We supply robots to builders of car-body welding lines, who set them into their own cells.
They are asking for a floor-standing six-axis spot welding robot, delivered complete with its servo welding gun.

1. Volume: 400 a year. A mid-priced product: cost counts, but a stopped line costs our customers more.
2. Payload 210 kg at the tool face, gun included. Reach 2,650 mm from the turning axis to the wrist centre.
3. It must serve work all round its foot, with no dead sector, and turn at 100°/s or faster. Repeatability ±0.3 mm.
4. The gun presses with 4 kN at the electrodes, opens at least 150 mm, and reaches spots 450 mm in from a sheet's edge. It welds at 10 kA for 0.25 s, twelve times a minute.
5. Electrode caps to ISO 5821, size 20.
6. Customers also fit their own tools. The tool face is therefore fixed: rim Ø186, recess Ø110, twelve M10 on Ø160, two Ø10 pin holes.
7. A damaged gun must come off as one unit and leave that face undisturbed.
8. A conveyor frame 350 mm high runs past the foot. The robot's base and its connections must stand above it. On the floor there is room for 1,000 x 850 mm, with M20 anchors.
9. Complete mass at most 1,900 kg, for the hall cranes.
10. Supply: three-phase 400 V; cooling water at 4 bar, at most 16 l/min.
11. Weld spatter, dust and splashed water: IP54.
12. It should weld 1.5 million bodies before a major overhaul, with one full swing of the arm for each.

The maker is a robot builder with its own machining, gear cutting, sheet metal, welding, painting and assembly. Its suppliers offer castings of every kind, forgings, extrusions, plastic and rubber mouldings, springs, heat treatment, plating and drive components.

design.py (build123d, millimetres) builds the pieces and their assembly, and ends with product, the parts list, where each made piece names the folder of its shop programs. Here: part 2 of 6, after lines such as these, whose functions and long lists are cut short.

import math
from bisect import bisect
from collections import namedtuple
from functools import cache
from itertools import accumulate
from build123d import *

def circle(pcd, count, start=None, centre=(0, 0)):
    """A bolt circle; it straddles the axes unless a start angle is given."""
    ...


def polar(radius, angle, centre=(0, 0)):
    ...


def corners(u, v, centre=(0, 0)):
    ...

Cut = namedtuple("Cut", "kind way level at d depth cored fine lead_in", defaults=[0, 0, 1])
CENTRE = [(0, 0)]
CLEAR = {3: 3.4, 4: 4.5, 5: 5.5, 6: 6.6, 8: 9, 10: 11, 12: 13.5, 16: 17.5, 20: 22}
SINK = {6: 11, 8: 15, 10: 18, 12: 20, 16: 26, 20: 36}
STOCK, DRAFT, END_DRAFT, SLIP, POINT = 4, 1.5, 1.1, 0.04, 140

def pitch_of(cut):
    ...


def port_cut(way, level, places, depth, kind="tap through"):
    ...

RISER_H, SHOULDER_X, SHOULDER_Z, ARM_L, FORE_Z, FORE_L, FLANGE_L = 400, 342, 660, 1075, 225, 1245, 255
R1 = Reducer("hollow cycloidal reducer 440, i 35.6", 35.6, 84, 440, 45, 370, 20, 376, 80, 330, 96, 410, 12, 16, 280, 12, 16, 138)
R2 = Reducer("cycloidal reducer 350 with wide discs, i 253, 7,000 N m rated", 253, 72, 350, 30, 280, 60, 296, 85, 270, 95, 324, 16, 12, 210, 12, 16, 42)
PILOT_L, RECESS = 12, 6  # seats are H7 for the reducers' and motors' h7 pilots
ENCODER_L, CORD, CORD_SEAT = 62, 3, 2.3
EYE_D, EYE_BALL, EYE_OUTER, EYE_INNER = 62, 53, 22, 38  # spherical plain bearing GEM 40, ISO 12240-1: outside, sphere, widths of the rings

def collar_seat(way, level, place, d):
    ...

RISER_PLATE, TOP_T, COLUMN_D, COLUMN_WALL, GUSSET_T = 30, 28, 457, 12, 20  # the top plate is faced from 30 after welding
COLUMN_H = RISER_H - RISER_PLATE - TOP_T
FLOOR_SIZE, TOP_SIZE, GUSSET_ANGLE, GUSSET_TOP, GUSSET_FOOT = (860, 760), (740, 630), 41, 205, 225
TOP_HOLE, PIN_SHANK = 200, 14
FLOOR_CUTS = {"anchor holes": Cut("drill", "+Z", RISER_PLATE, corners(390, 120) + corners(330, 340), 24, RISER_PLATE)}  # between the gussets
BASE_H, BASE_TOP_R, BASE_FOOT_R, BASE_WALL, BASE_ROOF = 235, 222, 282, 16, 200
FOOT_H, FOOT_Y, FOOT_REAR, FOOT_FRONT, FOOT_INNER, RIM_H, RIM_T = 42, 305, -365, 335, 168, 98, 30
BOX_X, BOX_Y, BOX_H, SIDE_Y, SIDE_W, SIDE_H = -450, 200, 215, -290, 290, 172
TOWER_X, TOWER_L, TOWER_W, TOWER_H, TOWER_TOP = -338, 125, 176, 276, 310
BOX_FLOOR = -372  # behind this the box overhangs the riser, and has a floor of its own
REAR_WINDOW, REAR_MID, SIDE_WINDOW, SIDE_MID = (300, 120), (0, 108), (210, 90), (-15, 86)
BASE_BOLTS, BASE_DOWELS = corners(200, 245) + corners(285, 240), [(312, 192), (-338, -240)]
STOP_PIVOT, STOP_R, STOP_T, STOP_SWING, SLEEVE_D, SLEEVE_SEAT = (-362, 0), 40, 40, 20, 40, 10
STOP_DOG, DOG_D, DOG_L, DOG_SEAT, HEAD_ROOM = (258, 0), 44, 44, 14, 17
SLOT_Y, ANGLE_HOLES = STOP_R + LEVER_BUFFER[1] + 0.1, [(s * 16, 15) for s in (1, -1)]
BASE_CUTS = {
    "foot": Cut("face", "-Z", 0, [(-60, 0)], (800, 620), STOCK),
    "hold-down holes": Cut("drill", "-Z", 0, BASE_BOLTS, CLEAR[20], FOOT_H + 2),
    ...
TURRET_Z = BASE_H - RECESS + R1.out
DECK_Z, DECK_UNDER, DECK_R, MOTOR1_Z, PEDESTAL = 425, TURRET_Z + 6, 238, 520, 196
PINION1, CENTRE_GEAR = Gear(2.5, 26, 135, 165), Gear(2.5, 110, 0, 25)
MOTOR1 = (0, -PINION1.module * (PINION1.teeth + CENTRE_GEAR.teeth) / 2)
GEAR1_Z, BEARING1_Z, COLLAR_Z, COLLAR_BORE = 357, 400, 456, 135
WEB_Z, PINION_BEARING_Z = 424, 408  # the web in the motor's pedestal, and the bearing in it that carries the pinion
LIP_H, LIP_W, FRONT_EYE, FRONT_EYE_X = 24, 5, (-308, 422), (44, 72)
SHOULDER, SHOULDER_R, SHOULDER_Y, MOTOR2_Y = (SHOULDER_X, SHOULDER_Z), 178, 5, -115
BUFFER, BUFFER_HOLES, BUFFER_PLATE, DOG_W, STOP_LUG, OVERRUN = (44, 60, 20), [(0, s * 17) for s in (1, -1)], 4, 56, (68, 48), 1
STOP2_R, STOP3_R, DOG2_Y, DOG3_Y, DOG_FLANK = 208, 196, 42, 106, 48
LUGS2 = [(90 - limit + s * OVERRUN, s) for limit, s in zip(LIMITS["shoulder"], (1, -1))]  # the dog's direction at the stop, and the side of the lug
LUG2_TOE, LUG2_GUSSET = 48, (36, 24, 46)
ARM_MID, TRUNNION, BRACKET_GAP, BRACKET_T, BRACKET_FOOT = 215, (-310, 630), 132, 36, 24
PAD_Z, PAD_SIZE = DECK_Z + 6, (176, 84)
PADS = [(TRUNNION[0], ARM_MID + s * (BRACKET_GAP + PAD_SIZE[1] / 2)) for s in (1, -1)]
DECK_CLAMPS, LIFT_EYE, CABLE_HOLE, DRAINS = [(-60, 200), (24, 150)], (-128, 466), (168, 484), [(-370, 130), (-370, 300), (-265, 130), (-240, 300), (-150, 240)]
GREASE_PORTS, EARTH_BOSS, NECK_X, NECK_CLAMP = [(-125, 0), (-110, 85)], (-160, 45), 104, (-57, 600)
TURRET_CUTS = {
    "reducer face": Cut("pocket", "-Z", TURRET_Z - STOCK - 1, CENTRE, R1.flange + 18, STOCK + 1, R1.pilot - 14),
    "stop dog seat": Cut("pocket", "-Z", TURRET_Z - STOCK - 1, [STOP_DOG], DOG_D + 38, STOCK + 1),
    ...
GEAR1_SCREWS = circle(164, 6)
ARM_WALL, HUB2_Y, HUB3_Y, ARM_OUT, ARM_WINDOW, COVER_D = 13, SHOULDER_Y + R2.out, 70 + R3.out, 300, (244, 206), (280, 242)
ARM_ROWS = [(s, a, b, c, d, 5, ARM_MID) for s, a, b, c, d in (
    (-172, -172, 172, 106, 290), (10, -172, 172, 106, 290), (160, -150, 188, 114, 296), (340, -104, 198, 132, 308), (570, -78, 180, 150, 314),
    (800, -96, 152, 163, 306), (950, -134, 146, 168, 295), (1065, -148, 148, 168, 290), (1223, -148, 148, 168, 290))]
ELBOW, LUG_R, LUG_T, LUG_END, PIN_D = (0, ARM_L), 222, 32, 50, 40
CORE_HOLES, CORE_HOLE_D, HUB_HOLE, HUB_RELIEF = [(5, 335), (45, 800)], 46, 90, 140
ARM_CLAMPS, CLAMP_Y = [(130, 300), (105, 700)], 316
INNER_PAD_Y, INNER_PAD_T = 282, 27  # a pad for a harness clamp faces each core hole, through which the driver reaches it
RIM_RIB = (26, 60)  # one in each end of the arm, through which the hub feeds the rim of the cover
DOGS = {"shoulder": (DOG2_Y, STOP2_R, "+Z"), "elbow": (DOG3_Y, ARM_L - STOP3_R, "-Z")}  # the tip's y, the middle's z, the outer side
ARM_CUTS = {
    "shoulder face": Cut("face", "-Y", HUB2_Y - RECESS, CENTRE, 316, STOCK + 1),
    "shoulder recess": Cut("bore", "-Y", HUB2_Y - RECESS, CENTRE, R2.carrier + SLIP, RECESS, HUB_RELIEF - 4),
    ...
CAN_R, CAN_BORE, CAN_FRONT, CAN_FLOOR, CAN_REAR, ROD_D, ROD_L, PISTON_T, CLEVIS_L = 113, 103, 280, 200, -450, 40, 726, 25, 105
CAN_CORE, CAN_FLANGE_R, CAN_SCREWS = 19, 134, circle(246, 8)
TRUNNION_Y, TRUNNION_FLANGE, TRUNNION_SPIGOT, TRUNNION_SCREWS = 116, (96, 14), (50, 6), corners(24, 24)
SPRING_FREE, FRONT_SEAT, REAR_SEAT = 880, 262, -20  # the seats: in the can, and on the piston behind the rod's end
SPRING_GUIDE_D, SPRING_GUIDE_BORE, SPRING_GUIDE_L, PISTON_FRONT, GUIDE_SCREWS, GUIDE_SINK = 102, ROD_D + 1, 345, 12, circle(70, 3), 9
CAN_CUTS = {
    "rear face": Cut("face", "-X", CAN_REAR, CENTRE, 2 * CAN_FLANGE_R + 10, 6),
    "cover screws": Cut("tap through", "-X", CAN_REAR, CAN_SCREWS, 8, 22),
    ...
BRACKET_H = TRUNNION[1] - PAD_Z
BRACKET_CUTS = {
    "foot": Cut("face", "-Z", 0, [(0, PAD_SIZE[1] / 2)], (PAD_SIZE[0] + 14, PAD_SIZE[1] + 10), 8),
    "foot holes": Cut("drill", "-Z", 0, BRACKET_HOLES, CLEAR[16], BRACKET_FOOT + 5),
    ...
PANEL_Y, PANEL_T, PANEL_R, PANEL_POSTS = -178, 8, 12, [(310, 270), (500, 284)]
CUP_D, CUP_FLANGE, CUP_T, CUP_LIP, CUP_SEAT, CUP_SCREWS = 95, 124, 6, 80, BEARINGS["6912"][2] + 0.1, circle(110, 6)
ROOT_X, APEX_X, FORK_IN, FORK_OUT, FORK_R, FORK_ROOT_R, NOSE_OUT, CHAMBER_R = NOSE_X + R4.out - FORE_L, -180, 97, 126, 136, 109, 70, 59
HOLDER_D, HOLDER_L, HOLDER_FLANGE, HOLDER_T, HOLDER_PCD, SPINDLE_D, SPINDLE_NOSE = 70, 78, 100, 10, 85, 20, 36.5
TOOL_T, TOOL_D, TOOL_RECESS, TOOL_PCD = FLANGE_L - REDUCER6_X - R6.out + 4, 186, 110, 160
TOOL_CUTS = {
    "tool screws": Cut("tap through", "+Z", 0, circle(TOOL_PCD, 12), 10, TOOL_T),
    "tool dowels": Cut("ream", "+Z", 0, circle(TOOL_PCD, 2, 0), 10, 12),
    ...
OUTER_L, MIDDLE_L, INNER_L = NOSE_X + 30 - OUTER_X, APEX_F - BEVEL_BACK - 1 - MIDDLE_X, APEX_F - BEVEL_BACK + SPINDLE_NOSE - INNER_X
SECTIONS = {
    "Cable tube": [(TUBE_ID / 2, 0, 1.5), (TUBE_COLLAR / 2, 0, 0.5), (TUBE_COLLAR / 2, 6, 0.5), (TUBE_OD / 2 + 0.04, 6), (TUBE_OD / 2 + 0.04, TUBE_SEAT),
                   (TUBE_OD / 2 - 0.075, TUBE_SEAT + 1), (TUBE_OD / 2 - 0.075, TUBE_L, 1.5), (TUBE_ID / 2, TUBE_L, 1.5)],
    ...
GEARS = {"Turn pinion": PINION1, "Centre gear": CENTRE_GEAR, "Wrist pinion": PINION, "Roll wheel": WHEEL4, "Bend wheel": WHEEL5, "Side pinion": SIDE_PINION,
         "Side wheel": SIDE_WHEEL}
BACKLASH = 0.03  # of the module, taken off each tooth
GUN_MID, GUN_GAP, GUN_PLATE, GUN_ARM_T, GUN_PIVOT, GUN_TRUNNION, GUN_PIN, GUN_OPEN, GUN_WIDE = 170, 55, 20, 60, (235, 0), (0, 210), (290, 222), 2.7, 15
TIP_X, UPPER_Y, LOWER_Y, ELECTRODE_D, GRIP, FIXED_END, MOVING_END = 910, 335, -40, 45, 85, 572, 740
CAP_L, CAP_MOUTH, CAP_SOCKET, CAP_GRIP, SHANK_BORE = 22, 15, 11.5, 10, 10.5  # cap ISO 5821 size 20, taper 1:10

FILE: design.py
ELECTRODE_BORE, ELECTRODE_BEND, MOUTH_D, MOUTH_REACH = 15, 68, 34, 105  # each holder is a thick tube that bends toward the other; its mouth, from its axis
# The shank sits in a self-holding taper, ISO 1089 size 25, 1:10, and is twisted out by two flats. A tip that skids (0.8 kN) puts 22 MPa on the seat's edges
SHANK_D, TAPER_D, TAPER_L, SOCKET_L, SHANK_FLATS = 25, 24.5, 31.5, 37, (22, 12, 16)  # the flats: across, width, level
GUN_OVER = 1.5  # the jaw closes so far past the touch of new caps: 18 mm at the tips, for 6 of flexing at 4 kN and 6 of wear on each cap
HEAD_L, HEAD_FLAT, HEAD_PORTS = 52, 20, {1: 40, -1: 12}  # a brass head behind each holder keeps the water from the aluminium; feed and return ports
HEAD_CHAMBER, TUBE_D, TUBE_BORE, FITTING_L, TUBE_GRIP = (24, 20), 6, 4, 16, 14  # a push-in fitting in the chamber's floor grips the water tube
BANJO_H, BANJO_REACH = 22, 26  # a hose elbow is a banjo: it stands still in its window while a socket turns its hollow bolt from above
# The adapter stays on the robot and the adapter plate on the gun. Eight screws join them from the wrist's side, outside the tool flange's rim
ADAPTER_D, ADAPTER_BORE, ADAPTER_FOOT, ADAPTER_FLANGE, ADAPTER_T, CHANGE_PCD = 260, 100, 22, 20, 22, 226
ADAPTER_L, CHANGE_SCREWS, CHANGE_DOWEL = GUN_MID - GUN_GAP - GUN_PLATE - ADAPTER_T, circle(CHANGE_PCD, 8), [(CHANGE_PCD / 2, 0)]
# The weld current's joints are made as bus bars' are (DIN 43673): a bolt of 22 kN on a conical spring washer and a thick washer, which puts 55 MPa on the copper
THICK_WASHER, DISC_SPRING, LUG_W = (10.5, 25, 4), (10.5, 23, 2.5), 52  # DIN 7349; DIN 6796, pressed flat from a height of 3.2
PLATE_OUTLINE = [(-150, -192, 4), (232, -192, 10), (282, -40, 40), (276, 42, 40), (205, 42, 30), (160, -22, 22), (60, 62, 40), (62, 284, 12), (-64, 284, 12),
                 (-86, -158, 20), (-150, -166, 4)]
FIXED_OUTLINE = [(48, -186, 8), (284, -186, 30), (478, -104, 60), (FIXED_END, -104, 6), (FIXED_END, -8, 6), (410, -8, 120), (290, -52, 40), (100, -52, 8), (92, -118, 14),
                 (48, -118, 8)]
MOVING_OUTLINE = [(190, -45, 44), (282, -45, 44), (352, 62, 80), (400, 205, 90), (462, 255, 90), (670, 298, 100), (MOVING_END, 298, 6), (MOVING_END, 386, 6),
                  (600, 380, 300), (352, 352, 90), (258, 236, 60), (250, 158, 14), (225, 142, 6), (225, 62, 20), (190, 32, 30)]
SPACER_OUTLINE = [(108, -184, 10), (230, -184, 10), (240, -54, 10), (108, -54, 10)]
ARM_BOLTS = corners(37.5, 37.5, (172.5, -118))
# A dowel and a diamond pin locate the far plate on the adapter plate, the spacer on the plate and the arm on the spacer; none goes through the spacer,
# which insulates
ADAPTER_DOWELS, PLATE_DOWELS, ARM_DOWELS = circle(76, 2), circle(75, 2, 0, (172.5, -118)), circle(75, 2, 90, (172.5, -118))
ADAPTER_SCREWS, BRIDGE_SCREWS, KEEL_SCREWS, TRAFO_SCREWS = circle(125, 12), [(x, 272)
    for x in (-45, 0, 45)], [(-128, -179), (-76, -179), (20, -179)], [(-64, -90), (0, -108), (-20, 115)]
BUS_TOP, BUS_FOOT = [(42, -68), (72, -68)], [(72, -138), (72, -168)]
FIXED_CLAMP, MOVING_CLAMP = [(516, -88), (552, -88)], [(684, 371), (722, 371)]
FIXED_HOSE, MOVING_HOSE = [(296, -200), (302, -112), (345, -62), (392, -42)], [(222, 117), (312, 132), (338, 222), (392, 284), (540, 322)]
FIXED_SEAT, MOVING_SEAT = (FIXED_END - GRIP, LOWER_Y), (MOVING_END - GRIP, UPPER_Y)
FIXED_TIES, MOVING_TIES, TIE_REACH = [(0, 0.6), (2, 0.5)], [(0, 0.6), (3, 0.2), (3, 0.72)], 16  # the leg of the hose's way, and how far along it
ARM_WINDOW_SIZE, FIXED_RECESS, SET_SCREW_X, SLEEVE_OUT = (56, 26), (272, -84), 35, 38
SHUNT_SCREWS = [(112, s * 13) for s in (1, -1)]
BUSH_PCD, SIGHT_SLOT, SPARE_HOLES = 54, ((80, -115), (20, 70)), [(36, 90), (18, 252)]  # the trunnion bush's three screws; a slot over the bus bar
BUSH_SCREWS = circle(BUSH_PCD, 3, 30, GUN_TRUNNION)
PLATE_CUTS = {
    "trunnion seat": Cut("bore", "+Z", GUN_PLATE, [GUN_TRUNNION], 40, GUN_PLATE),
    "pivot seat": Cut("bore", "+Z", GUN_PLATE, [GUN_PIVOT], 30, GUN_PLATE),
    "arm bolt holes": Cut("drill", "+Z", GUN_PLATE, ARM_BOLTS, CLEAR[16], GUN_PLATE),
    "mounting holes": Cut("drill", "+Z", GUN_PLATE, ADAPTER_SCREWS, CLEAR[8], GUN_PLATE),
    "mounting seats": Cut("sink", "+Z", GUN_PLATE, ADAPTER_SCREWS, SINK[8], 9),
    "pin holes": Cut("ream", "+Z", GUN_PLATE, circle(76, 6) + PLATE_DOWELS, 8, GUN_PLATE),
    "frame holes": Cut("drill", "+Z", GUN_PLATE, BRIDGE_SCREWS + KEEL_SCREWS, CLEAR[8], GUN_PLATE),
    "transformer holes": Cut("drill", "+Z", GUN_PLATE, TRAFO_SCREWS, CLEAR[10], GUN_PLATE),
    "spare holes": Cut("drill", "+Z", GUN_PLATE, SPARE_HOLES, CLEAR[6], GUN_PLATE),
    "bush screws": Cut("tap through", "+Z", GUN_PLATE, BUSH_SCREWS, 5, GUN_PLATE),
}
HALF = GUN_ARM_T / 2


def port(seat, side):
    """Where a hose meets the water head, on the near or the far side of an arm."""
    return seat[0] - HEAD_PORTS[side], seat[1]


def hose_way(hose, seat, side):
    return hose + [(port(seat, side)[0] - 28, seat[1])]


def tie_places(hose, ties):
    """Each hose clip's screw, and the angle from it to the hose."""
    legs = [(hose[k], hose[k + 1], part) for k, part in ties]
    turns = [math.degrees(math.atan2(b[1] - a[1], b[0] - a[0])) + 90 for a, b, _ in legs]
    return [(polar(-TIE_REACH, turn, [u + (v - u) * part for u, v in zip(a, b)]), turn) for (a, b, part), turn in zip(legs, turns)]


def clamp_cuts(screws, seat, ties):
    sides = (("near", "+Z", 1), ("far", "-Z", -1))
    return {
        "clamp holes": Cut("drill", "+Z", HALF, screws, CLEAR[10], HALF),
        "clamp seats": Cut("sink", "+Z", HALF, screws, SINK[10], 11),
        "clamp threads": Cut("tap through", "-Z", -HALF, screws, 10, HALF),
        "set screw": Cut("tap", "+Z", HALF, [(seat[0] + SET_SCREW_X, seat[1])], 6, 9),
        **{f"{side} window": Cut("pocket", way, s * HALF, [(port(seat, s)[0] - 7, seat[1])], ARM_WINDOW_SIZE, 13) for side, way, s in sides},
        **{f"{side} clip screws": Cut("tap", way, s * HALF, [p for p, _ in ties], 5, 11) for side, way, s in sides},
        "electrode seat": Cut("bore", "+X", seat[0] + GRIP, [(seat[1], 0)], ELECTRODE_D + 0.02, GRIP + HEAD_L),
    }


FIXED_CUTS = {"bolt holes": Cut("drill", "+Z", HALF, ARM_BOLTS, 22, GUN_ARM_T), "bus bar screws": Cut("tap", "+Z", HALF, BUS_FOOT, 10, 24),
              "dowel holes": Cut("ream", "-Z", -HALF, ARM_DOWELS, 8, 12), "pin collar": collar_seat("-Z", -HALF, ARM_DOWELS[1], 8),
              **{f"{side} recess": Cut("pocket", way, s * HALF, [FIXED_RECESS], (26, 48), 10) for side, way, s in (("near", "+Z", 1), ("far", "-Z", -1))},
              **clamp_cuts(FIXED_CLAMP, FIXED_SEAT, tie_places(FIXED_HOSE, FIXED_TIES))}
MOVING_CUTS = {
    "pivot seat": Cut("bore", "+Z", HALF, [GUN_PIVOT], SLEEVE_OUT + 8, GUN_ARM_T),
    "pin seat": Cut("bore", "+Z", HALF, [GUN_PIN], 26, GUN_ARM_T),
    **clamp_cuts(MOVING_CLAMP, MOVING_SEAT, tie_places(MOVING_HOSE, MOVING_TIES)),
    "rod end pocket": Cut("pocket", "-X", 240, [(GUN_PIN[1], 0)], (76, 32), 80),
    "shunt screws": Cut("tap", "-X", 225, SHUNT_SCREWS, 10, 23),
}
SLIT_D, SLIT_W, HOSE_GROOVE = 125, 2, (16, 5)
SLITS = {"Fixed arm": [(535, -119), (650, -119)], "Moving arm": [(703, 410), (820, 410)]}
SPACER_CUTS = {"bolt holes": Cut("drill", "-Z", 0, ARM_BOLTS, CLEAR[16], GUN_GAP - HALF),
               "dowel holes": Cut("ream", "-Z", 0, PLATE_DOWELS + ARM_DOWELS, 8, GUN_GAP - HALF), "pin collar": collar_seat("-Z", 0, PLATE_DOWELS[1], 8)}
BUS_OUTLINE, BUS_T = [(26, -48, 6), (26, -150, 6), (44, -166, 14), (44, -184, 6), (102, -184, 6), (102, -48, 6)], 12
BUS_SINK = 4  # the live bolt heads stay 4 from the gun plate
BUS_CUTS = {"screw holes": Cut("drill", "+Z", BUS_T, BUS_TOP + BUS_FOOT, CLEAR[10], BUS_T),
            "screw seats": Cut("sink", "+Z", BUS_T, BUS_TOP + BUS_FOOT, THICK_WASHER[1] + 1, BUS_SINK)}
BRIDGE, KEEL = (-58, 58, 262, 282), (-146, 40, -191, -167)
STRUT_SCREWS, MANIFOLD_SCREWS = [(20, s * 11) for s in (1, -1)], [(-120, 0), (-60, 0)]
BRIDGE_CUTS = {f"{side} screws": Cut("tap", way, s * GUN_GAP, BRIDGE_SCREWS, 8, 18) for side, way, s in (("near", "+Z", 1), ("far", "-Z", -1))}
KEEL_CUTS = {**{f"{side} screws": Cut("tap", way, s * GUN_GAP, KEEL_SCREWS, 8, 18) for side, way, s in (("near", "+Z", 1), ("far", "-Z", -1))},
             "hanger screws": Cut("tap through", "-Y", KEEL[2], STRUT_SCREWS + MANIFOLD_SCREWS, 8, KEEL[3] - KEEL[2])}
SHANK_L = (UPPER_Y - LOWER_Y) / 2 - MOUTH_REACH - CAP_L + CAP_GRIP
HOLDER_SEAL, CAP_FLOOR = 33, 8
UPPER_L, LOWER_L = TIP_X - MOVING_SEAT[0], TIP_X - FIXED_SEAT[0]
BUSH_FLANGE, EYE_HALF = 3, 12.5  # the rod pin's insulating bushes, and the actuator's eye between them
PIN_HALF = HALF + BUSH_FLANGE
SECTIONS |= {
    "Gun adapter": [(ADAPTER_BORE / 2, -5, 0.5), (TOOL_RECESS / 2 - 0.02, -5, 1), (TOOL_RECESS / 2 - 0.02, 0), (TOOL_D / 2, 0, 1), (TOOL_D / 2, ADAPTER_L - ADAPTER_FLANGE),
                    (ADAPTER_D / 2, ADAPTER_L - ADAPTER_FLANGE, 1), (ADAPTER_D / 2, ADAPTER_L, 1), (ADAPTER_BORE / 2, ADAPTER_L, 1)],
    "Adapter plate": [(26, -5, 1), (ADAPTER_BORE / 2 - 0.04, -5, 1), (ADAPTER_BORE / 2 - 0.04, 0), (ADAPTER_D / 2, 0, 1), (ADAPTER_D / 2, ADAPTER_T, 1), (26, ADAPTER_T, 1)],
    "Pivot pin": [(0, -74.5), (14.98, -74.5, 1), (14.98, 75), (23, 75), (23, 82, 1), (0, 82)],
    "Pivot sleeve": [(15.02, -GUN_GAP, 0.5), (SLEEVE_OUT / 2 - 0.01, -GUN_GAP, 0.5), (SLEEVE_OUT / 2 - 0.01, GUN_GAP, 0.5), (15.02, GUN_GAP, 0.5)],
    "Rod pin": [(0, -PIN_HALF - 0.2), (9.985, -PIN_HALF - 0.2, 1), (9.985, PIN_HALF), (14, PIN_HALF), (14, PIN_HALF + 5, 1), (0, PIN_HALF + 5)],
    "Pin bush": [(10.03, EYE_HALF + 0.2 - HALF, 0.5), (13.02, EYE_HALF + 0.2 - HALF, 0.5), (13.02, 0), (18, 0), (18, BUSH_FLANGE, 0.5), (10.03, BUSH_FLANGE, 0.5)],
    "Pivot spacer": [(SLEEVE_OUT / 2 + 0.1, 0, 0.5), (32, 0, 0.5), (32, GUN_GAP - HALF - 0.2, 0.5), (SLEEVE_OUT / 2 + 0.1, GUN_GAP - HALF - 0.2, 0.5)],
    "Trunnion bush": [(12.55, 0, 0.5), (20.02, 0, 1), (20.02, GUN_PLATE), (BUSH_PCD / 2 + 5, GUN_PLATE), (BUSH_PCD / 2 + 5, GUN_PLATE + 5, 0.5), (12.55, GUN_PLATE + 5, 0.5)],
    "Water head": [(0, -HEAD_L), (ELECTRODE_D / 2 - 0.1, -HEAD_L, 1), (ELECTRODE_D / 2 - 0.1, 0, 0.5), (HOLDER_SEAL / 2, 0), (HOLDER_SEAL / 2, -CORD_SEAT),
                   (HEAD_CHAMBER[0] / 2, -CORD_SEAT), (HEAD_CHAMBER[0] / 2, -HEAD_CHAMBER[1]), (0, -HEAD_CHAMBER[1])],
    "Bolt insulator": [(8.25, 0), (10.95, 0, 0.5), (10.95, GUN_ARM_T - 0.2, 0.5), (8.25, GUN_ARM_T - 0.2)],
    "Bolt cap": [(8.25, 0), (20, 0, 0.5), (20, 24, 3), (12.5, 24), (12.5, CAP_FLOOR), (8.25, CAP_FLOOR)],
    "Electrode shank": [(SHANK_BORE / 2, -TAPER_L, 2), (TAPER_D / 2 + 0.01 - TAPER_L / 20, -TAPER_L, 0.5), (SHANK_D / 2, 10 * (SHANK_D - TAPER_D - 0.02)),
                        (SHANK_D / 2, SHANK_L - 40), (10, SHANK_L - 16),
                        (CAP_MOUTH / 2 + (16 - CAP_GRIP) / 20, SHANK_L - 16), (CAP_MOUTH / 2 - CAP_GRIP / 20, SHANK_L), (SHANK_BORE / 2, SHANK_L)],
}
TURNED_CUTS = {
    "Centre gear": {"screw holes": Cut("drill", "+Z", CENTRE_GEAR.end, GEAR1_SCREWS, CLEAR[8], CENTRE_GEAR.end)},
    **{name: {"windows": Cut("pocket", "-Z", GEARS[name].start, circle(pcd, 6), d, GEARS[name].end - GEARS[name].start + 0.5)}
       for name, pcd, d in (("Side pinion", 96, 38), ("Side wheel", 122, 50))},
    "Trunnion pin": {"screw holes": Cut("drill", "+Z", TRUNNION_FLANGE[1], TRUNNION_SCREWS, CLEAR[8], TRUNNION_FLANGE[1]),
                     "screw seats": Cut("sink", "+Z", TRUNNION_FLANGE[1], TRUNNION_SCREWS, SINK[8], 8.5)},
    "Water head": {"feed way": Cut("drill", "+Z", -HEAD_CHAMBER[1], CENTRE, TUBE_D, HEAD_PORTS[1] + 4 - HEAD_CHAMBER[1]),
                   "fitting thread": port_cut("+Z", -HEAD_CHAMBER[1], CENTRE, 10, "tap"),
                   **{f"{use} {name}": cut for use, way, s, *tap in (("feed", "+Y", 1, 16, "tap"), ("return", "-Y", -1, 10)) for name, cut in (
                       ("flat", Cut("spot", way, s * HEAD_FLAT, [(0, -HEAD_PORTS[s])], 20, 3)), ("port", port_cut(way, s * HEAD_FLAT, [(0, -HEAD_PORTS[s])], *tap)))}},
    "Trunnion bush": {"screw holes": Cut("drill", "+Z", GUN_PLATE + 5, circle(BUSH_PCD, 3, 30), CLEAR[5], 5)},
    "Electrode shank": {f"{side} flat": Cut("pocket", way, s * SHANK_D / 2, [(0, SHANK_FLATS[2])], (36, SHANK_FLATS[1]), (SHANK_D - SHANK_FLATS[0]) / 2)
                        for side, way, s in (("near", "+X", 1), ("far", "-X", -1))},
    "Bearing cup": {"screw holes": Cut("drill", "-Z", -CUP_T, CUP_SCREWS, CLEAR[6], CUP_T)},
    "Inner shaft": {"end screw": Cut("tap", "+Z", INNER_L, CENTRE, 8, 15)},
    "Shaft coupling": {"set screw": Cut("tap through", "-X", -22, [(0, 18)], 6, 12)},
    "Bearing holder": {"screw holes": Cut("drill", "+Z", HOLDER_L, circle(HOLDER_PCD, 4), CLEAR[6], HOLDER_T),
                       "screw seats": Cut("sink", "+Z", HOLDER_L, circle(HOLDER_PCD, 4), SINK[6], 4)},
    "Bevel spindle": {"bevel screw": Cut("tap", "-Z", -SPINDLE_NOSE, CENTRE, 8, 15), "gear screw": Cut("tap", "+Z", HOLDER_L + 24.5, CENTRE, 8, 15)},
    "Tool flange": TOOL_CUTS,
    "Balancer rod": {"piston screw": Cut("tap", "-Z", 0, CENTRE, 20, 40), "clevis screw": Cut("tap", "+Z", ROD_L, CENTRE, 20, 40)},
    "Spring piston": {"guide holes": Cut("drill", "-Z", REAR_SEAT - PISTON_T, GUIDE_SCREWS, CLEAR[8], PISTON_FRONT - REAR_SEAT + PISTON_T),
                      "guide seats": Cut("sink", "-Z", REAR_SEAT - PISTON_T, GUIDE_SCREWS, SINK[8], GUIDE_SINK)},
    "Spring guide": {"screws": Cut("tap", "-Z", 0, GUIDE_SCREWS, 8, 26)},
    "Clevis pin": {"end screw": Cut("tap", "-Z", -43.5, CENTRE, 12, 24)},
    "Gun adapter": {"foot holes": Cut("drill", "-Z", 0, circle(TOOL_PCD, 12), CLEAR[10], ADAPTER_FOOT),
                    "foot seats": Cut("sink", "+Z", ADAPTER_L, circle(TOOL_PCD, 12), SINK[10], ADAPTER_L - ADAPTER_FOOT),
                    "foot dowel": Cut("ream", "-Z", 0, [(TOOL_PCD / 2, 0)], 10, 13), "pin collar": collar_seat("-Z", 0, (TOOL_PCD / 2, 0), 10),
                    "flange holes": Cut("drill", "+Z", ADAPTER_L, CHANGE_SCREWS, CLEAR[10], ADAPTER_FLANGE),
                    "flange dowel": Cut("ream", "+Z", ADAPTER_L, CHANGE_DOWEL, 10, 12)},
    "Adapter plate": {"gun screws": Cut("tap through", "+Z", ADAPTER_T, ADAPTER_SCREWS, 8, ADAPTER_T), "gun dowels": Cut("ream", "+Z", ADAPTER_T, ADAPTER_DOWELS, 8, 12),
                      "pin collar": collar_seat("+Z", ADAPTER_T, ADAPTER_DOWELS[1], 8),
                      "room for the transformer's screws": Cut("drill", "+Z", ADAPTER_T, TRAFO_SCREWS, SINK[10] + 1, ADAPTER_T),
                      "adapter screws": Cut("tap through", "-Z", 0, CHANGE_SCREWS, 10, ADAPTER_T), "adapter dowel": Cut("ream", "-Z", 0, CHANGE_DOWEL, 10, 13)},
    "Pivot pin": {"end screw": Cut("tap", "-Z", -74.5, CENTRE, 12, 24)},
    "Rod pin": {"end screw": Cut("tap", "-Z", -PIN_HALF - 0.2, CENTRE, 8, 15)},
}
CLEVIS_OUTLINE, CLEVIS_W, CLEVIS_GAP = [(-CLEVIS_L - 10, -32, 4), (-60, -32, 30), (-20, -38, 30), (38, -38, 37), (38, 38, 37), (-20, 38, 30), (-60, 32, 30),
                                        (-CLEVIS_L - 10, 32, 4)], 44, EYE_INNER / 2 + 0.05
CLEVIS_CUTS = {
    "pin seat": Cut("bore", "+Z", CLEVIS_W, CENTRE, PIN_D, 2 * CLEVIS_W),
    **{f"{side} half of the throat": Cut("pocket", way, s * 38, [(-8, 0)], (120, 2 * CLEVIS_GAP), 38.5)
       for side, way, s in (("upper", "+Y", 1), ("lower", "-Y", -1))},
    "screw hole": Cut("drill", "-X", -CLEVIS_L, CENTRE, CLEAR[20], 24),
    "rod seat": Cut("bore", "-X", -CLEVIS_L - 10, CENTRE, ROD_D, 10),
    "screw seat": Cut("sink", "+X", -62, CENTRE, 32, 23),
}
LEVER_TIP = STOP_R / math.sin(math.radians(STOP_SWING))  # at full swing a flank lies flat on its buffer
LEVER_OUTLINE = [(LEVER_TIP, 0, 4), *[(-STOP_R, s * (LEVER_TIP + STOP_R) * math.tan(math.radians(STOP_SWING)), STOP_R - 1) for s in (1, -1)]]
LEVER_CUTS = {"pivot seat": Cut("bore", "+Z", STOP_T, CENTRE, SLEEVE_D + 0.1, STOP_T)}

# Dress pack, on top of the forearm and on its right side
CONDUIT_D, CONDUIT_Y, SHELF_Z, SHELF_END = 70, 20, 477, 70
PANEL_OUTLINE = [(122, 214, 12), (400, 256, 60), (548, 268, 20), (548, 380, 40), (520, 420, 20)]
CLAMP_D, CLAMP_L = 120, 70
CONDUIT_Z = SHELF_Z - PANEL_T + CLAMP_D / 2
RETRACTOR_X, RETRACTOR_Y, RETRACTOR_H, GUIDE_D = (-30, 515), (-88, -22), 92, 84
RETRACTOR_SCREWS = [(x, -55) for x in (260, 480)]
BOOM_T, BOOM_R, BOOM_W, BOOM_FRONT, BOOM_DROP, BOOM_REAR, BOOM_FOOT = 10, 16, 96, 330, -342, -450, 236
BOOM_SCREWS = corners(55, 14, (255, 0))
CLAMPS = [(-413, 0, BOOM_FOOT - CLAMP_D / 2), (-281, CONDUIT_Y, CONDUIT_Z)]
CLAMP_SCREWS = [[(x + s * 20, y) for s in (1, -1)] for x, y, _ in CLAMPS]
MEDIA_BOX, MEDIA_AT = (170, 110, 56), (300, 385)
MEDIA_SCREWS = [(MEDIA_AT[0] + s * 60, MEDIA_AT[1]) for s in (1, -1)]
VALVES_AT, VALVE_SCREWS = (460, 372), [(460, 372 + s * 40) for s in (1, -1)]
HANGER_W, HANGER_T, HANGER_R, HANGER_X, HANGER_END = 50, 10, 16, (0, 104), -484
RING_AT, RING_TURN, RING_D = (-16, -443), -14, 132
RING_SCREWS = [(RING_AT[1] + s * 22, 0) for s in (1, -1)]
TRANSFORMER, PRIMARY, SHUNT_T, SHUNT_ROPE, SHUNT_FOOT = (-104, 22, -160, 140), (-168, -120), 16, 8, [(44, s * 13) for s in (1, -1)]
MANIFOLD_Y, MANIFOLD_IN, MANIFOLD_OUT, MANIFOLD_REAR = KEEL[2] - 20, (-160, (-18, 18)), (-20, (-26, -9, 9, 26)), (-160, (-40, 40))
COOLING_PORTS, SENSOR_SOCKET = [(40, s * 28) for s in (1, -1)], (TRANSFORMER[0] - 20, -45)  # in the transformer's rear
MEDIA_PORTS, TRUMPET_D = [MEDIA_AT[1] + 26 * k for k in (1.5, 0.5, -0.5, -1.5)], 170


# ---------------------------------------------------------------- modelling helpers
WAYS = {"+X": ((0, 1, 0), (1, 0, 0)), "-X": ((0, 1, 0), (-1, 0, 0)), "+Y": ((1, 0, 0), (0, 1, 0)), "-Y": ((1, 0, 0), (0, -1, 0)), "+Z": ((1, 0, 0), (0, 0, 1)),
        "-Z": ((1, 0, 0), (0, 0, -1))}
UP = (Align.CENTER, Align.CENTER, Align.MIN)
SIDEWAYS = Plane((0, 0, 0), (0, 0, 1), (0, 1, 0))
ONWARD = Plane((0, 0, 0), (1, 0, 0), (0, -1, 0))


def on(way, level=0, at=(0, 0)):
    """The plane that looks along way, at that level and place."""
    origin = list(at)
    origin.insert("XYZ".index(way[1]), level)
    return Plane(tuple(origin), *WAYS[way])


def chamfered(section):
    """A half section with its chamfers as points of their own."""
    out = []
    for before, here, after in zip(section[-1:] + section[:-1], section, section[1:] + section[:1]):
        for other in (before, after) if len(here) > 2 else ():
            run = math.dist(here[:2], other[:2])
            out.append(tuple(a + (b - a) * here[2] / run for a, b in zip(here[:2], other[:2])))
        out += [here] * (len(here) == 2)
    return out


def round_body(section, plane=Plane.XY):
    """A half section revolved about the plane's normal."""
    side = Plane(plane.origin, plane.x_dir, -plane.y_dir)
    return Solid.revolve(Face(Wire.make_polygon([side.from_local_coords(p) for p in chamfered(section)])), 360, Axis(plane.origin, plane.z_dir))


def peg(plane, d, start, end, lean=0):
    """A round boss from start to end along the plane's normal; lean is its draft."""
    return round_body([(0, start), (d / 2, start), (d / 2 - abs(end - start) * math.tan(math.radians(lean)), end), (0, end)], plane)


def outline(points, plane=Plane.XY):
    """A face through corners (x, y, radius)."""
    edges, ends = [], []
    for before, here, after in zip(points[-1:] + points[:-1], points, points[1:] + points[:1]):
        corner = Vector(*here[:2])
        a, b = (Vector(*before[:2]) - corner).normalized(), (Vector(*after[:2]) - corner).normalized()
        half, radius = math.acos(a.dot(b)) / 2, here[2] if len(here) > 2 else 0
        ends.append((corner + a * (radius / math.tan(half)), corner + b * (radius / math.tan(half))))
        if radius:
            edges.append(Edge.make_three_point_arc(ends[-1][0], corner + (a + b).normalized() * (radius / math.sin(half) - radius), ends[-1][1]))
    edges += [Edge.make_line(p[1], q[0]) for p, q in zip(ends, ends[1:] + ends[:1]) if (p[1] - q[0]).length > 1e-6]
    face = Face(Wire(edges))
    return plane * (face if face.normal_at().Z > 0 else -face)


def bell(section, plane=Plane.XY):
    """A half section with round corners (radius, z, corner radius), revolved about the plane's normal."""
    return Solid.revolve(outline(section, Plane(plane.origin, plane.x_dir, -plane.y_dir)), 360, Axis(plane.origin, plane.z_dir))


def blend(bodies, radius):
    """Joins bodies to the part in hand and rounds the inside corners where they meet it."""
    add(bodies)
    fillet(edges(Select.NEW), radius)


def oblong(width, height, radius, at=(0, 0)):
    return [(*p, radius) for p in corners(width / 2, height / 2, at)]


def slab(points, plane, start, end):
    return Solid.extrude(outline(points, plane.offset(start)), plane.z_dir * (end - start))


def block(plane, width, height, radius, start, end, lean=DRAFT, edge=0):
    """A drafted pad with round corners; edge rounds its top."""
    less = abs(end - start) * math.tan(math.radians(lean))
    pad = Solid.make_loft([outline(oblong(width - 2 * k, height - 2 * k, max(radius - k, 2)), plane.offset(z)).outer_wire()
                           for z, k in ((start, 0), (end, less))], True)
    return pad.fillet(edge, pad.faces().sort_by_distance(plane.offset(100 * end - 99 * start).origin)[0].edges()) if edge else pad


def drafted(face, height, edge=0):
    """A face drawn up along its normal with draft; edge rounds its top."""
    pad = Solid.extrude_taper(face, face.normal_at() * height, DRAFT)
    return pad.fillet(edge, pad.faces().sort_by(Axis(face.center(), face.normal_at()))[-1].edges()) if edge else pad


def web(points, left, right, edge=0):
    """An outline in x and z, drafted to both sides of the parting at y = 0."""
    face = outline(points, Plane.XZ)
    return [drafted(-face, left, edge), drafted(face, right, edge)]


def between(along, pull, start, end):
    """The room between two faces across an axis, which lean together to both sides of the parting."""
    less = min(300, 0.45 * (end - start) / math.tan(math.radians(END_DRAFT)))
    lean = less * math.tan(math.radians(END_DRAFT))
    x, y = Vector(WAYS[along][1]), Vector(WAYS[pull][1])
    return slab([(start, 0), (start + lean, -less), (end - lean, -less), (end, 0), (end - lean, less), (start + lean, less)],
                Plane((0, 0, 0), x, x.cross(y)), -700, 700)


def link(plane, less=0):
    """The outline of the wrist's cheeks: round the bend axis and round the bevel gears' apex."""
    near, far, apart = FORK_R - less, FORK_ROOT_R - less, -APEX_X
    angle = math.degrees(math.acos((near - far) / apart))
    a, b = polar(near, 180 - angle), polar(far, 180 - angle, (-apart, 0))
    wire = Wire([Edge.make_three_point_arc((a[0], -a[1]), (near, 0), a), Edge.make_line(a, b), Edge.make_three_point_arc(b, (-apart - far, 0), (b[0], -b[1])),
                 Edge.make_line((b[0], -b[1]), (a[0], -a[1]))])
    return plane * Face(wire)

def drill_depth(cut):
    """The depth of a hole's full diameter."""
    return cut.depth + {"tap": 2.5 * pitch_of(cut), "tap through": 2.5 * pitch_of(cut), "ream": 1}.get(cut.kind, 0)


def pocket_radius(cut):
    return 10.5 if min(cut.d) > 24 else min(cut.d) / 2


def removed(cut, at):
    """What one feature takes away."""
    plane, kind = on(cut.way, cut.level, at), cut.kind
    if isinstance(cut.d, tuple):
        return slab(oblong(*cut.d, 1 if kind == "face" else pocket_radius(cut)), plane, 0, cut.depth + 1 if kind == "face" else -cut.depth)
    r, deep = cut.d / 2, drill_depth(cut)
    core = (cut.d - pitch_of(cut)) / 2 if kind.startswith("tap") else r
    tip = [(core, -deep), (0, -deep - core / math.tan(math.radians(POINT / 2)))]
    shape = {"face": [(r, cut.depth + 1), (r, 0), (0, 0)], "spot": [(r, cut.depth), (r, 0), (0, 0)], "back spot": [(r, 0), (r, -deep), (0, -deep)],
             "sink": [(r, 0.5), (r, -deep), (0, -deep)], "pocket": [(r, 0), (r, -deep), (0, -deep)],
             "bore": [(r + cut.lead_in / 2, 0), (r, -cut.lead_in / 2), (r, -deep), (0, -deep)],
             "drill": [(r, 0.5), *tip], "ream": [(r, 0.5), *tip], "tap": [(r, 0.5), (r, -cut.depth), (core, -cut.depth), *tip],
             "tap through": [(r, 0.5), (r, -cut.depth - 2 * pitch_of(cut)), (core, -cut.depth - 2 * pitch_of(cut)), *tip]}[kind]
    return round_body([(0, shape[0][1]), *shape], plane)


def machine(cuts):
    """Takes a table of features from the part in hand: the faces and seats axis by axis, then the holes."""
    for way in ("Z", "Y", "X", None):
        tools = [removed(cut, at) for cut in cuts.values() if (cut.way[1] if cut.kind in ("face", "bore", "pocket") else None) == way for at in cut.at]
        if tools:
            add(tools, mode=Mode.SUBTRACT)


def section(x, y0, y1, z0, z1, n, mid, slope):
    """The outline across X at x: y0 to y1 wide at height mid, z0 to z1 high; n is its fullness, slope its draft."""
    y, half, edges = (y0 + y1) / 2, (y1 - y0) / 2, []
    for high in (z1 - mid, z0 - mid):
        lean = min(slope * abs(high), 0.6 * half)
        turns = [k * math.pi / 400 for k in range(401)]
        rise = [abs(math.sin(t)) ** (2 / n) if 0 < k < 400 else 0 for k, t in enumerate(turns)]
        fine = [Vector(x, y + (half - lean * r) * math.copysign(abs(math.cos(t)) ** (2 / n), math.cos(t)), mid + high * r) for t, r in zip(turns, rise)]
        run = [0, *accumulate((b - a).length for a, b in zip(fine, fine[1:]))]
        spots = [(bisect(run, s := run[-1] * k / 12) - 1, s) for k in range(1, 12)]
        points = [fine[0], *(fine[i] + (fine[i + 1] - fine[i]) * ((s - run[i]) / (run[i + 1] - run[i])) for i, s in spots), fine[-1]]
        ways = [Vector(0, -lean, way * high).normalized() * (run[-1] / 12) for way in (1, -1)]
        edges.append(Edge.make_spline(points, ways, parameters=list(range(13)), scale=False))
    return Wire(edges)


def barrel(row, depth):
    """Rows that close an end as a barrel about Z."""
    x, y0, y1, z0, z1, n, mid = row
    y = (y0 + y1) / 2
    return [(x + depth * (1 - math.sqrt(1 - f * f)), y + (y0 - y) * f, y + (y1 - y) * f,
             *(mid + (z - mid) * (1 - (1 - f) ** 4 * 1.3) for z in (z0, z1)), n, mid)
            for f in (0.12, 0.2, 0.3, 0.4, 0.5, 0.6, 0.7, 0.8, 0.87, 0.93, 0.97, 0.99, 1)]


def even(rows, count):
    """Rows at even steps, on curves that pass through the given ones and never overshoot them."""
    steps = [math.hypot(b[0] - a[0], max(abs(v - u) for u, v in zip(a[1:5], b[1:5]))) for a, b in zip(rows, rows[1:])]
    rates = [[(v - u) / h for u, v in zip(a, b)] for a, b, h in zip(rows, rows[1:], steps)]
    slopes = [rates[0], *([2 * p * q / (p + q) if p * q > 0 else 0 for p, q in zip(a, b)] for a, b in zip(rates, rates[1:])), rates[-1]]
    out = []
    for i in range(count):
        s, k = i * sum(steps) / (count - 1), 0
        while k < len(steps) - 1 and s > steps[k]:
            s, k = s - steps[k], k + 1
        t, h = s / steps[k], steps[k]
        out.append([(1 + 2 * t) * (1 - t) ** 2 * a + t * (1 - t) ** 2 * h * p + t * t * (3 - 2 * t) * b + t * t * (t - 1) * h * q
                    for a, b, p, q in zip(rows[k], rows[k + 1], slopes[k], slopes[k + 1])])
    return out


def flowing(rows, at, wall=0, ends=None, count=12):
    """A smooth solid along X through rows (x, y0, y1, z0, z1, n, mid); with wall, the room inside it; ends are the radii of two barrels."""
    rows = [(r[0], r[1] + wall, r[2] - wall, r[3] + wall, r[4] - wall, *r[5:]) for r in rows]
    if ends:
        rows = barrel((rows[0][0] + wall, *rows[0][1:]), ends[0] - wall) + rows[1:-1] + barrel((rows[-1][0] - wall, *rows[-1][1:]), wall - ends[1])[::-1]
    rows = even(rows, count)
    near = [(rows[max(k - 1, 0)], rows[min(k + 1, len(rows) - 1)]) for k in range(len(rows))]
    steep = [min(math.hypot(1, max(abs(b[1] - a[1]), abs(b[2] - a[2])) / (b[0] - a[0])), 4) for a, b in near]
    return Solid.make_loft([at * section(*r, math.tan(math.radians(DRAFT)) * s) for r, s in zip(rows, steep)])


def half_tooth(module, teeth, radius):
    """Half the angle of a 20 degree involute tooth at that radius."""
    pitch = module * teeth / 2
    roll = lambda r: (lambda a: math.tan(a) - a)(math.acos(min(1, pitch * math.cos(math.radians(20)) / r)))
    return math.degrees(module * (math.pi / 2 - BACKLASH) / (2 * pitch) + roll(pitch) - roll(radius))


def tooth_gaps(gear):
    """The ring of metal that the hob takes away; a tooth stands on +x."""
    m, pitch, step = gear.module, gear.module * gear.teeth / 2, 360 / gear.teeth
    root, form, tip = pitch - 1.25 * m, pitch - m, pitch + m + 0.3
    flank = [(root, half_tooth(m, gear.teeth, form) + math.degrees(0.22 * m / root)), *((r, half_tooth(m, gear.teeth, r)) for r in (form, pitch, tip))]
    edges = []
    for k in range(gear.teeth):
        a, b = ([polar(r, k * step + s * t) for r, t in flank] for s in (-1, 1))
        edges += [Edge.make_line(*a[:2]), Edge.make_three_point_arc(*a[1:]), Edge.make_line(a[3], b[3]), Edge.make_three_point_arc(*b[:0:-1]),
                  Edge.make_line(b[1], b[0]),
                  Edge.make_line(b[0], polar(root, (k + 1) * step - flank[0][1]))]
    return Solid.extrude(Pos(0, 0, gear.start) * Face(Wire.make_circle(tip + 5), [Wire(edges)]), (0, 0, gear.end - gear.start))


def keyway_top(key, shaft):
    return shaft / 2 - key.seat + key.height + 0.3


def keyway(key, shaft, start, end):
    return Solid.make_box(keyway_top(key, shaft), key.width, end - start, Plane((0, -key.width / 2, start)))


def keyseat(key, shaft, z):
    return slab(oblong(key.width, key.length, key.width / 2), on("+X", shaft / 2 - key.seat, (0, z)), 0, key.height)


def solid(*bodies, less=(), cuts=None):
    """Bodies joined, others taken away, then a table of features machined."""
    with BuildPart() as part:
        add(list(bodies))
        if less:
            add(list(less), mode=Mode.SUBTRACT)
        if cuts:
            machine(cuts)
    return part.part


def holes(points, d, start, end, way="+Z"):
    return [peg(on(way, 0, at), d, start, end) for at in points]


def ring_body(inner, outer, start, end, plane=Plane.XY):
    return round_body([(inner / 2, start), (outer / 2, start), (outer / 2, end), (inner / 2, end)], plane)


# ---------------------------------------------------------------- riser
def make_floor_plate():
    with BuildPart() as plate:
        with BuildSketch():
            RectangleRounded(*FLOOR_SIZE, 30)
        extrude(amount=RISER_PLATE)
        machine(FLOOR_CUTS)
    return plate.part


def make_riser_column():
    with BuildPart() as column:
        with BuildSketch():
            Circle(COLUMN_D / 2)
            Circle(COLUMN_D / 2 - COLUMN_WALL, mode=Mode.SUBTRACT)
        extrude(amount=COLUMN_H)
    return column.part


GUSSET_OUTLINE = [(0, 20), (20, 0), (GUSSET_FOOT, 0), (GUSSET_FOOT, 40, 20), (GUSSET_TOP, COLUMN_H), (20, COLUMN_H),
                  (0, COLUMN_H - 20)]


def make_riser_gusset():
    with BuildPart() as gusset:
        extrude(outline(GUSSET_OUTLINE), GUSSET_T)
    return gusset.part


TOP_CUTS = {"base screws": Cut("tap through", "+Z", TOP_T, BASE_BOLTS, 20, TOP_T),
            "dowel hole": Cut("ream", "+Z", TOP_T, BASE_DOWELS[:1], 12, 18), "diamond pin hole": Cut("ream", "+Z", TOP_T, BASE_DOWELS[1:], PIN_SHANK, 18)}


def make_top_plate():
    with BuildPart() as plate:
        with BuildSketch():
            with Locations(((FOOT_REAR + FOOT_FRONT) / 2, 0)):
                RectangleRounded(*TOP_SIZE, 30)
            Circle(TOP_HOLE / 2, mode=Mode.SUBTRACT)
        extrude(amount=TOP_T)
        machine(TOP_CUTS)
    return plate.part


# ---------------------------------------------------------------- castings: the skin as cast, the room that the cores leave, and the piece
@cache
def base_skin():
    floor = lambda x, y=0: on("+Z", 0, (x, y))
    with BuildPart() as skin:
        add(bell([(0, -STOCK), (BASE_FOOT_R, -STOCK), (BASE_FOOT_R - 2, 64, 60), (BASE_TOP_R + 5, BASE_ROOF, 60), (BASE_TOP_R, BASE_H + STOCK),
                  (0, BASE_H + STOCK)]))
        blend(block(floor((BOX_X - 5.8) / 2), 5.8 - BOX_X, 2 * BOX_Y, 20, -STOCK, BOX_H, END_DRAFT, 12), 12)
        blend(block(floor(SIDE_MID[0], SIDE_Y + 63), SIDE_W, 140, 16, -STOCK, SIDE_H, edge=8), 10)
        for rear, front in ((FOOT_REAR, -FOOT_INNER), (FOOT_INNER, FOOT_FRONT)):
            blend(block(floor((rear + front) / 2), front - rear, 2 * FOOT_Y, 14, -STOCK, FOOT_H, edge=5), 10)
        blend([block(floor(x, y), 122, RIM_T, 10, -STOCK, RIM_H, edge=6) for x, y in corners(264, FOOT_Y - RIM_T / 2 + 1)], 8)
        blend(block(floor(TOWER_X), TOWER_L, TOWER_W, 20, BOX_H - 10, TOWER_TOP + STOCK), 10)
        add(block(floor(TOWER_X), TOWER_L + 40, 2 * (SLOT_Y - 3), 4, TOWER_TOP + STOCK + 1, TOWER_H + STOCK), mode=Mode.SUBTRACT)
        for y in (-135, 135):
            add(Solid.make_loft([outline(oblong(length, width, 5, (140 + length / 2, y)), Plane.XY.offset(z)).outer_wire()
                                 for length, width, z in ((164, 26, FOOT_H - 6), (46, 14, BASE_ROOF + 20))], True))
    return skin.part


@cache
def base_room():
    floor = lambda x, y=0: on("+Z", 0, (x, y))
    with BuildPart() as room:
        add(round_body([(0, -12), (BASE_FOOT_R - BASE_WALL, -12), (BASE_FOOT_R - BASE_WALL - 2, 60), (BASE_TOP_R - 8, BASE_ROOF - 8),
                        (BASE_TOP_R - 22, BASE_ROOF), (48, BASE_ROOF), (47, BASE_H + 40), (0, BASE_H + 40)]))
        add(solid(block(floor((BOX_X + 22) / 2), -BOX_X - 22, 2 * (BOX_Y - BASE_WALL), 14, -12, BOX_H - BASE_WALL, edge=8),
                  less=[block(floor(BOX_FLOOR - 50), 100, 2 * BOX_Y, 4, -14, BASE_WALL - 4, edge=3)]))
        add(block(floor(SIDE_MID[0], SIDE_Y + 72), SIDE_W - 2 * BASE_WALL, 100, 12, -12, SIDE_H - BASE_WALL, edge=6))
        add(block(floor(TOWER_X), TOWER_L - 36, TOWER_W - 36, 12, BOX_H - 30, TOWER_H - 54, edge=6))
        add([slab(oblong(*REAR_WINDOW, 14), on("-X", BOX_X, REAR_MID), -40, 25), slab(oblong(*SIDE_WINDOW, 14), on("-Y", SIDE_Y, SIDE_MID), -40, 25)])
    return room.part


def make_base():
    return solid(base_skin(), less=[base_room()], cuts=BASE_CUTS)


DECK_OUTLINE = [(372, -120, 34), (372, 22, 34), (150, 120, 80), (40, 250, 120), (-170, 300, 110), (-208, 442, 26), (-412, 442, 26), (-412, -12, 26),
                (-200, -70, 60), (100, -170, 60), (230, -120, 60)]
DECK_POCKETS = [[(10, 236, 8), (-186, 282, 60), (-224, 424, 12), (-394, 424, 12), (-394, 2, 12), (-232, -42, 10), (-232, 100, 200), (-120, 218, 200)],
                [(354, -102, 14), (354, 10, 14), (220, 70, 6), (238, -20, 200), (208, -102, 6)]]
NECK_ROOM = [(250, TURRET_Z + 40), (340, TURRET_Z + 40), (346, 436, 10), (436, 520, 60), (470, 600, 6), (400, 640), (190, 680), (144, 650, 8),
             (108, DECK_Z - 6, 10), (250, DECK_Z - 6, 12)]
FEED_RIB, FEED_RIB_Y = [(326, TURRET_Z - 20), (480, TURRET_Z - 20), (480, 640), (400, 640), (400, 550), (326, 450, 30)], (6, 56)  # feeds the shoulder ring
SHOULDER_OUTLINE = [(84, DECK_Z - 20), (345, DECK_Z - 20), (SHOULDER_X + SHOULDER_R, 574, SHOULDER_R),
                    (SHOULDER_X + SHOULDER_R, SHOULDER_Z + SHOULDER_R, SHOULDER_R - 1), (150, SHOULDER_Z + SHOULDER_R, SHOULDER_R - 20)]


def lug_middle(centre, radius, angle, side):
    return polar(side * (DOG_W / 2 + BUFFER[2] + STOP_LUG[1] / 2), angle + 90, polar(radius + 2, angle, centre))


def stop_lug(centre, radius, angle, side, rear, seat, top, draft_from, toe=0):
    """A lug that the dog's buffer meets, and the root that ties it to its housing; the levels are in y."""
    long, thick = STOP_LUG
    middle = lug_middle(centre, radius, angle, side)
    root = polar(-side * toe / 2, angle + 90, middle)
    plane = lambda at, inward: Plane(on("+Y", draft_from, polar(-inward, angle, at)).origin, on("+Y", 0, polar(1, angle)).origin, (0, 1, 0))
    return [block(plane(middle, 0), long, thick, 8, 0, top - draft_from, edge=3), block(plane(root, 34), long + 60, thick + toe - 2, 8, 0, seat - draft_from),
            block(plane(root, 32), long + 64, thick + toe, 8, 0, rear - draft_from, edge=6)]


def lug_gusset(angle, side, seat):
    """A wedge between a shoulder lug's face and the toe of its root."""
    run, rise, width = LUG2_GUSSET
    face, toward = STOP_LUG[1] / 2 - 2, on("+Y", 0, polar(-side, angle + 90)).origin
    plane = Plane(on("+Y", seat - 1, lug_middle(SHOULDER, STOP2_R, angle, side)).origin, toward, toward.cross(Vector(0, 1, 0)))
    return slab([(face, 0), (face + run, 0), (face, rise)], plane, -width / 2, width / 2)


@cache
def turret_skin():
    floor = DECK_UNDER
    with BuildPart() as skin:
        add(drafted(Face(Wire.make_circle(DECK_R, Plane.XY.offset(floor))), DECK_Z - floor, 12))
        add(drafted(outline(DECK_OUTLINE, Plane.XY.offset(floor)), DECK_Z - floor, 10))
        blend(block(on("+Z", 0, MOTOR1), PEDESTAL + 6, PEDESTAL + 6, 24, floor, MOTOR1_Z + STOCK), 10)
        rims = [Face(Wire.make_circle(DECK_R + LIP_W, Plane.XY.offset(floor))), offset(outline(DECK_OUTLINE, Plane.XY.offset(floor)), LIP_W, mode=Mode.PRIVATE).face()]
        add([drafted(rim, LIP_H, 4) for rim in rims] + [block(on("+Z", 0, MOTOR1), *[PEDESTAL + 6 + 2 * LIP_W] * 2, 24 + LIP_W, floor, floor + LIP_H, edge=4)])
        y, z = FRONT_EYE
        add(slab([(y + 50, z - 56), (y - 38, z - 38, 36), (y - 38, z + 40, 36), (y + 50, z + 40)], Plane.YZ, *FRONT_EYE_X))
        housing = slab(SHOULDER_OUTLINE, Plane.XZ, 6, -MOTOR2_Y - 7)
        blend(housing.fillet(16, [e for e in housing.faces().sort_by(Axis.Y)[0].edges() if e.center().Z > DECK_Z]), 3)
        add(round_body([(0, DECK_Z - 5), (112, DECK_Z - 5), (104, DECK_Z + 4), (92, COLLAR_Z - 4), (86, COLLAR_Z), (0, COLLAR_Z)]))
        blend([block(on("+Z", 0, at), PAD_SIZE[0] + 4, PAD_SIZE[1] + 4, 8, DECK_Z - 12, PAD_Z + STOCK) for at in PADS], 5)
        add(round_body([(0, -40), (SHOULDER_R + 2, -40, 6), (SHOULDER_R + 2, SHOULDER_Y + STOCK), (0, SHOULDER_Y + STOCK)], on("+Y", 0, SHOULDER)))
        blend(round_body([(0, -10), (146, -10), (131, STOCK), (0, STOCK)], on("-Y", MOTOR2_Y, SHOULDER)), 8)
        add([body for lug in LUGS2 for body in stop_lug(SHOULDER, STOP2_R, *lug, -48, SHOULDER_Y + STOCK - 1, DOG2_Y + DOG_FLANK - 1, -10, LUG2_TOE)])
        add([lug_gusset(*lug, SHOULDER_Y + STOCK - 1) for lug in LUGS2])
        blend(slab([(-90, DECK_Z - 12), (-172, DECK_Z - 12), (-164, LIFT_EYE[1] + 40, 34), (-90, LIFT_EYE[1] + 40)], Plane.XZ, 136, 166), 3)
        add([peg(on("+Z", 0, at), 32, DECK_Z - 5, DECK_Z + 3, 5) for at in DECK_CLAMPS] + [peg(on("+Z", 0, EARTH_BOSS), 24, DECK_Z - 5, DECK_Z + 5, 5)])
        add(peg(on("-X", NECK_X, NECK_CLAMP), 36, -20, 0, 5))
        add([peg(Plane.XY, R1.flange + 14, floor, TURRET_Z - STOCK, 5), peg(on("+Z", 0, STOP_DOG), DOG_D + 32, floor, TURRET_Z - STOCK, 5)])
    return skin.part


@cache
def turret_room():
    rib = slab(FEED_RIB, Plane.XZ, *FEED_RIB_Y)
    with BuildPart() as room:
        add(round_body([(0, TURRET_Z - 40), (R1.pilot / 2 - 6, TURRET_Z - 40), (R1.pilot / 2 - 5, TURRET_Z - STOCK), (R1.pilot / 2 - 6, TURRET_Z + 40, 4),
                        (DECK_R - 24, TURRET_Z + 42, 4), (DECK_R - 26, BEARING1_Z - 2, 6), (65, BEARING1_Z - 2), (64, COLLAR_Z + 30), (0, COLLAR_Z + 30)]))
        pedestal = on("+Z", 0, MOTOR1)
        add([peg(pedestal, 88, GEAR1_Z - 8, BEARING1_Z - 2), peg(pedestal, 74, GEAR1_Z, MOTOR1_Z - 20), peg(pedestal, 88, MOTOR1_Z - 40, MOTOR1_Z + 36, DRAFT),
             block(pedestal, 150, 144, 30, GEAR1_Z + 14, BEARING1_Z - 2, 0, 8), block(pedestal, 150, 144, 30, WEB_Z, MOTOR1_Z - 36, 0, 8)])
        add(round_body([(0, -140), (50, -140), (50, -81), (R2.pilot / 2 - 5, -81, 10), (R2.pilot / 2 - 5, 30), (0, 30)], on("+Y", 0, SHOULDER)))
        add([peg(on("+Y", 0, LIFT_EYE), 40, -180, -122), peg(on("+Y", 0, CABLE_HOLE), 56, -130, 20),
             peg(on("+X", 0, FRONT_EYE), 44, FRONT_EYE_X[0] - 14, FRONT_EYE_X[1] + 14)])
        add([solid(drafted(outline(pocket, Plane.XY.offset(TURRET_Z - 14)), DECK_Z - TURRET_Z - 10, 5),
                   less=[block(on("+Z", 0, (STOP_DOG[0] - 18, 0)), 114, 78, 37, TURRET_Z - 20, TURRET_Z + 62), rib]) for pocket in DECK_POCKETS])
        add(solid(slab(NECK_ROOM, Plane.XZ, 30, 88), less=[peg(on("+Y", 0, SHOULDER), R2.pilot + 30, -100, 0), rib]))
    return room.part


def make_turret():
    return solid(turret_skin(), less=[turret_room()], cuts=TURRET_CUTS)


def arm_prints():
    windows = [peg(on("+Y", 0, at), d, 230, ARM_OUT + 45, DRAFT) for at, d in zip(((0, 0), ELBOW), ARM_WINDOW)]
    hubs = [round_body([(0, -44), (HUB_HOLE / 2, -44), (HUB_HOLE / 2, -9), (HUB_RELIEF / 2, -9, 3), (HUB_RELIEF / 2 - 1.5, 45), (0, 45)], on("-Y", y, at))
            for at, y in (((0, 0), HUB2_Y), (ELBOW, HUB3_Y))]
    return windows + hubs + [peg(on("-Y", 0, at), CORE_HOLE_D + 4, -200, -100, DRAFT) for at in CORE_HOLES]


@cache
def arm_skin():
    with BuildPart() as skin:
        add(flowing(ARM_ROWS, SIDEWAYS, ends=(172, 148), count=40))
        add([peg(on("-Y", ARM_MID, at), d + 6, 0, ARM_MID - y + RECESS + STOCK, DRAFT) for at, d, y in (((0, 0), 308, HUB2_Y), (ELBOW, 276, HUB3_Y))]
            + [peg(on("+Y", ARM_MID, at), d + 8, 0, ARM_OUT - ARM_MID + STOCK, DRAFT) for at, d in zip(((0, 0), ELBOW), COVER_D)])
        blend([block(on("-Y", tip + 88, (0, z)), DOG_W + 11, BUFFER[1] + 9, 8, 0, 88, edge=3) for tip, z, _ in DOGS.values()], 5)
        add([peg(on("+Y", ARM_MID, at), 36, 66, CLAMP_Y - ARM_MID, DRAFT) for at in ARM_CLAMPS])
        lug = outline([(-156, -58), (-156, 58), (-LUG_R - LUG_END, 48, 46), (-LUG_R - LUG_END, -48, 46)], Plane.XZ.offset(-ARM_MID))
        blend([drafted(lug, LUG_T / 2), drafted(-lug, LUG_T / 2)], 8)
    return skin.part


@cache
def arm_room():
    with BuildPart() as room:
        add(flowing(ARM_ROWS, SIDEWAYS, ARM_WALL, (172, 148), count=40))
        add([peg(on("+Y"), 300, 60, HUB2_Y + 29), peg(on("+Y", 0, ELBOW), 254, 60, HUB3_Y + 33),
             block(on("+Y", 60, (0, STOP2_R - 8)), 84, 140, 20, 0, 88, edge=8), block(on("+Y", 60, (0, ARM_L - STOP3_R + 14)), 84, 140, 20, 0, 136, edge=8)]
            + holes(ARM_CLAMPS + CORE_HOLES, 34, INNER_PAD_Y, 330, "+Y"), mode=Mode.SUBTRACT)
        add([block(on("+Y", 60, (0, z + s * (d / 2 + 8 + RIM_RIB[1] / 2))), *RIM_RIB, 8, 0, ARM_OUT - 60, 0)
             for z, s, d in zip((0, ARM_L), (-1, 1), ARM_WINDOW)], mode=Mode.SUBTRACT)
        add(arm_prints())
    return room.part


def make_lower_arm():
    return solid(arm_skin(), less=[arm_room()], cuts=ARM_CUTS)


@cache
def can_skin():
    with BuildPart() as skin:
        add(bell([(0, CAN_REAR - 8), (CAN_FLANGE_R, CAN_REAR - 8), (CAN_FLANGE_R, CAN_REAR + 18), (CAN_R, CAN_REAR + 20, 5), (CAN_R, -85, 30),
                  (CAN_R + 2, -70, 30), (CAN_R + 2, 70, 30), (CAN_R, 85, 30),
                  (CAN_R, FRONT_SEAT + 14, 16), (53, FRONT_SEAT + 16, 4), (53, CAN_FRONT + 8), (0, CAN_FRONT + 8)], on("+X")))
        blend(peg(on("+Y"), TRUNNION_FLANGE[0] + 8, -TRUNNION_Y - 10, TRUNNION_Y + 10) & between("+Y", "+Z", -TRUNNION_Y - 6, TRUNNION_Y + 6), 3)
        add(between("+X", "+Z", CAN_REAR - 6, CAN_FRONT + 5), mode=Mode.INTERSECT)
    return skin.part


def can_room():
    return round_body([(0, CAN_REAR - 70), (CAN_BORE, CAN_REAR - 70), (CAN_BORE, FRONT_SEAT, 4), (50, FRONT_SEAT, 1.5), (46, CAN_FLOOR, 3),
                       (CAN_CORE, CAN_FLOOR), (CAN_CORE, CAN_FRONT + 50), (0, CAN_FRONT + 50)], on("+X"))


def make_balancer_can():
    return solid(can_skin(), less=[can_room()], cuts=CAN_CUTS)


def bracket_skin():
    half, back = PAD_SIZE[0] / 2, Plane.XZ
    with BuildPart() as skin:
        add(drafted(-outline([(-half + 6, 4), (half - 6, 4), (40, BRACKET_H, 0), (-40, BRACKET_H, 0)], back), 22, 5))
        add(drafted(-outline(oblong(2 * half, BRACKET_FOOT + 7, 4, (0, BRACKET_FOOT / 2 - 1.5)), back), PAD_SIZE[1]))
        add(peg(on("+Y", 0, (0, BRACKET_H)), 92, 0, BRACKET_T, DRAFT))
        for x in (-30, 30):
            add(Solid.make_loft([outline(oblong(width, height, 3, (x, 12 + height / 2)), Plane.XZ.offset(-y)).outer_wire()
                                 for width, height, y in ((16, 140, 10), (10, 12, 76))], True))
    return skin.part


def make_trunnion_bracket():
    return solid(bracket_skin(), cuts=BRACKET_CUTS)
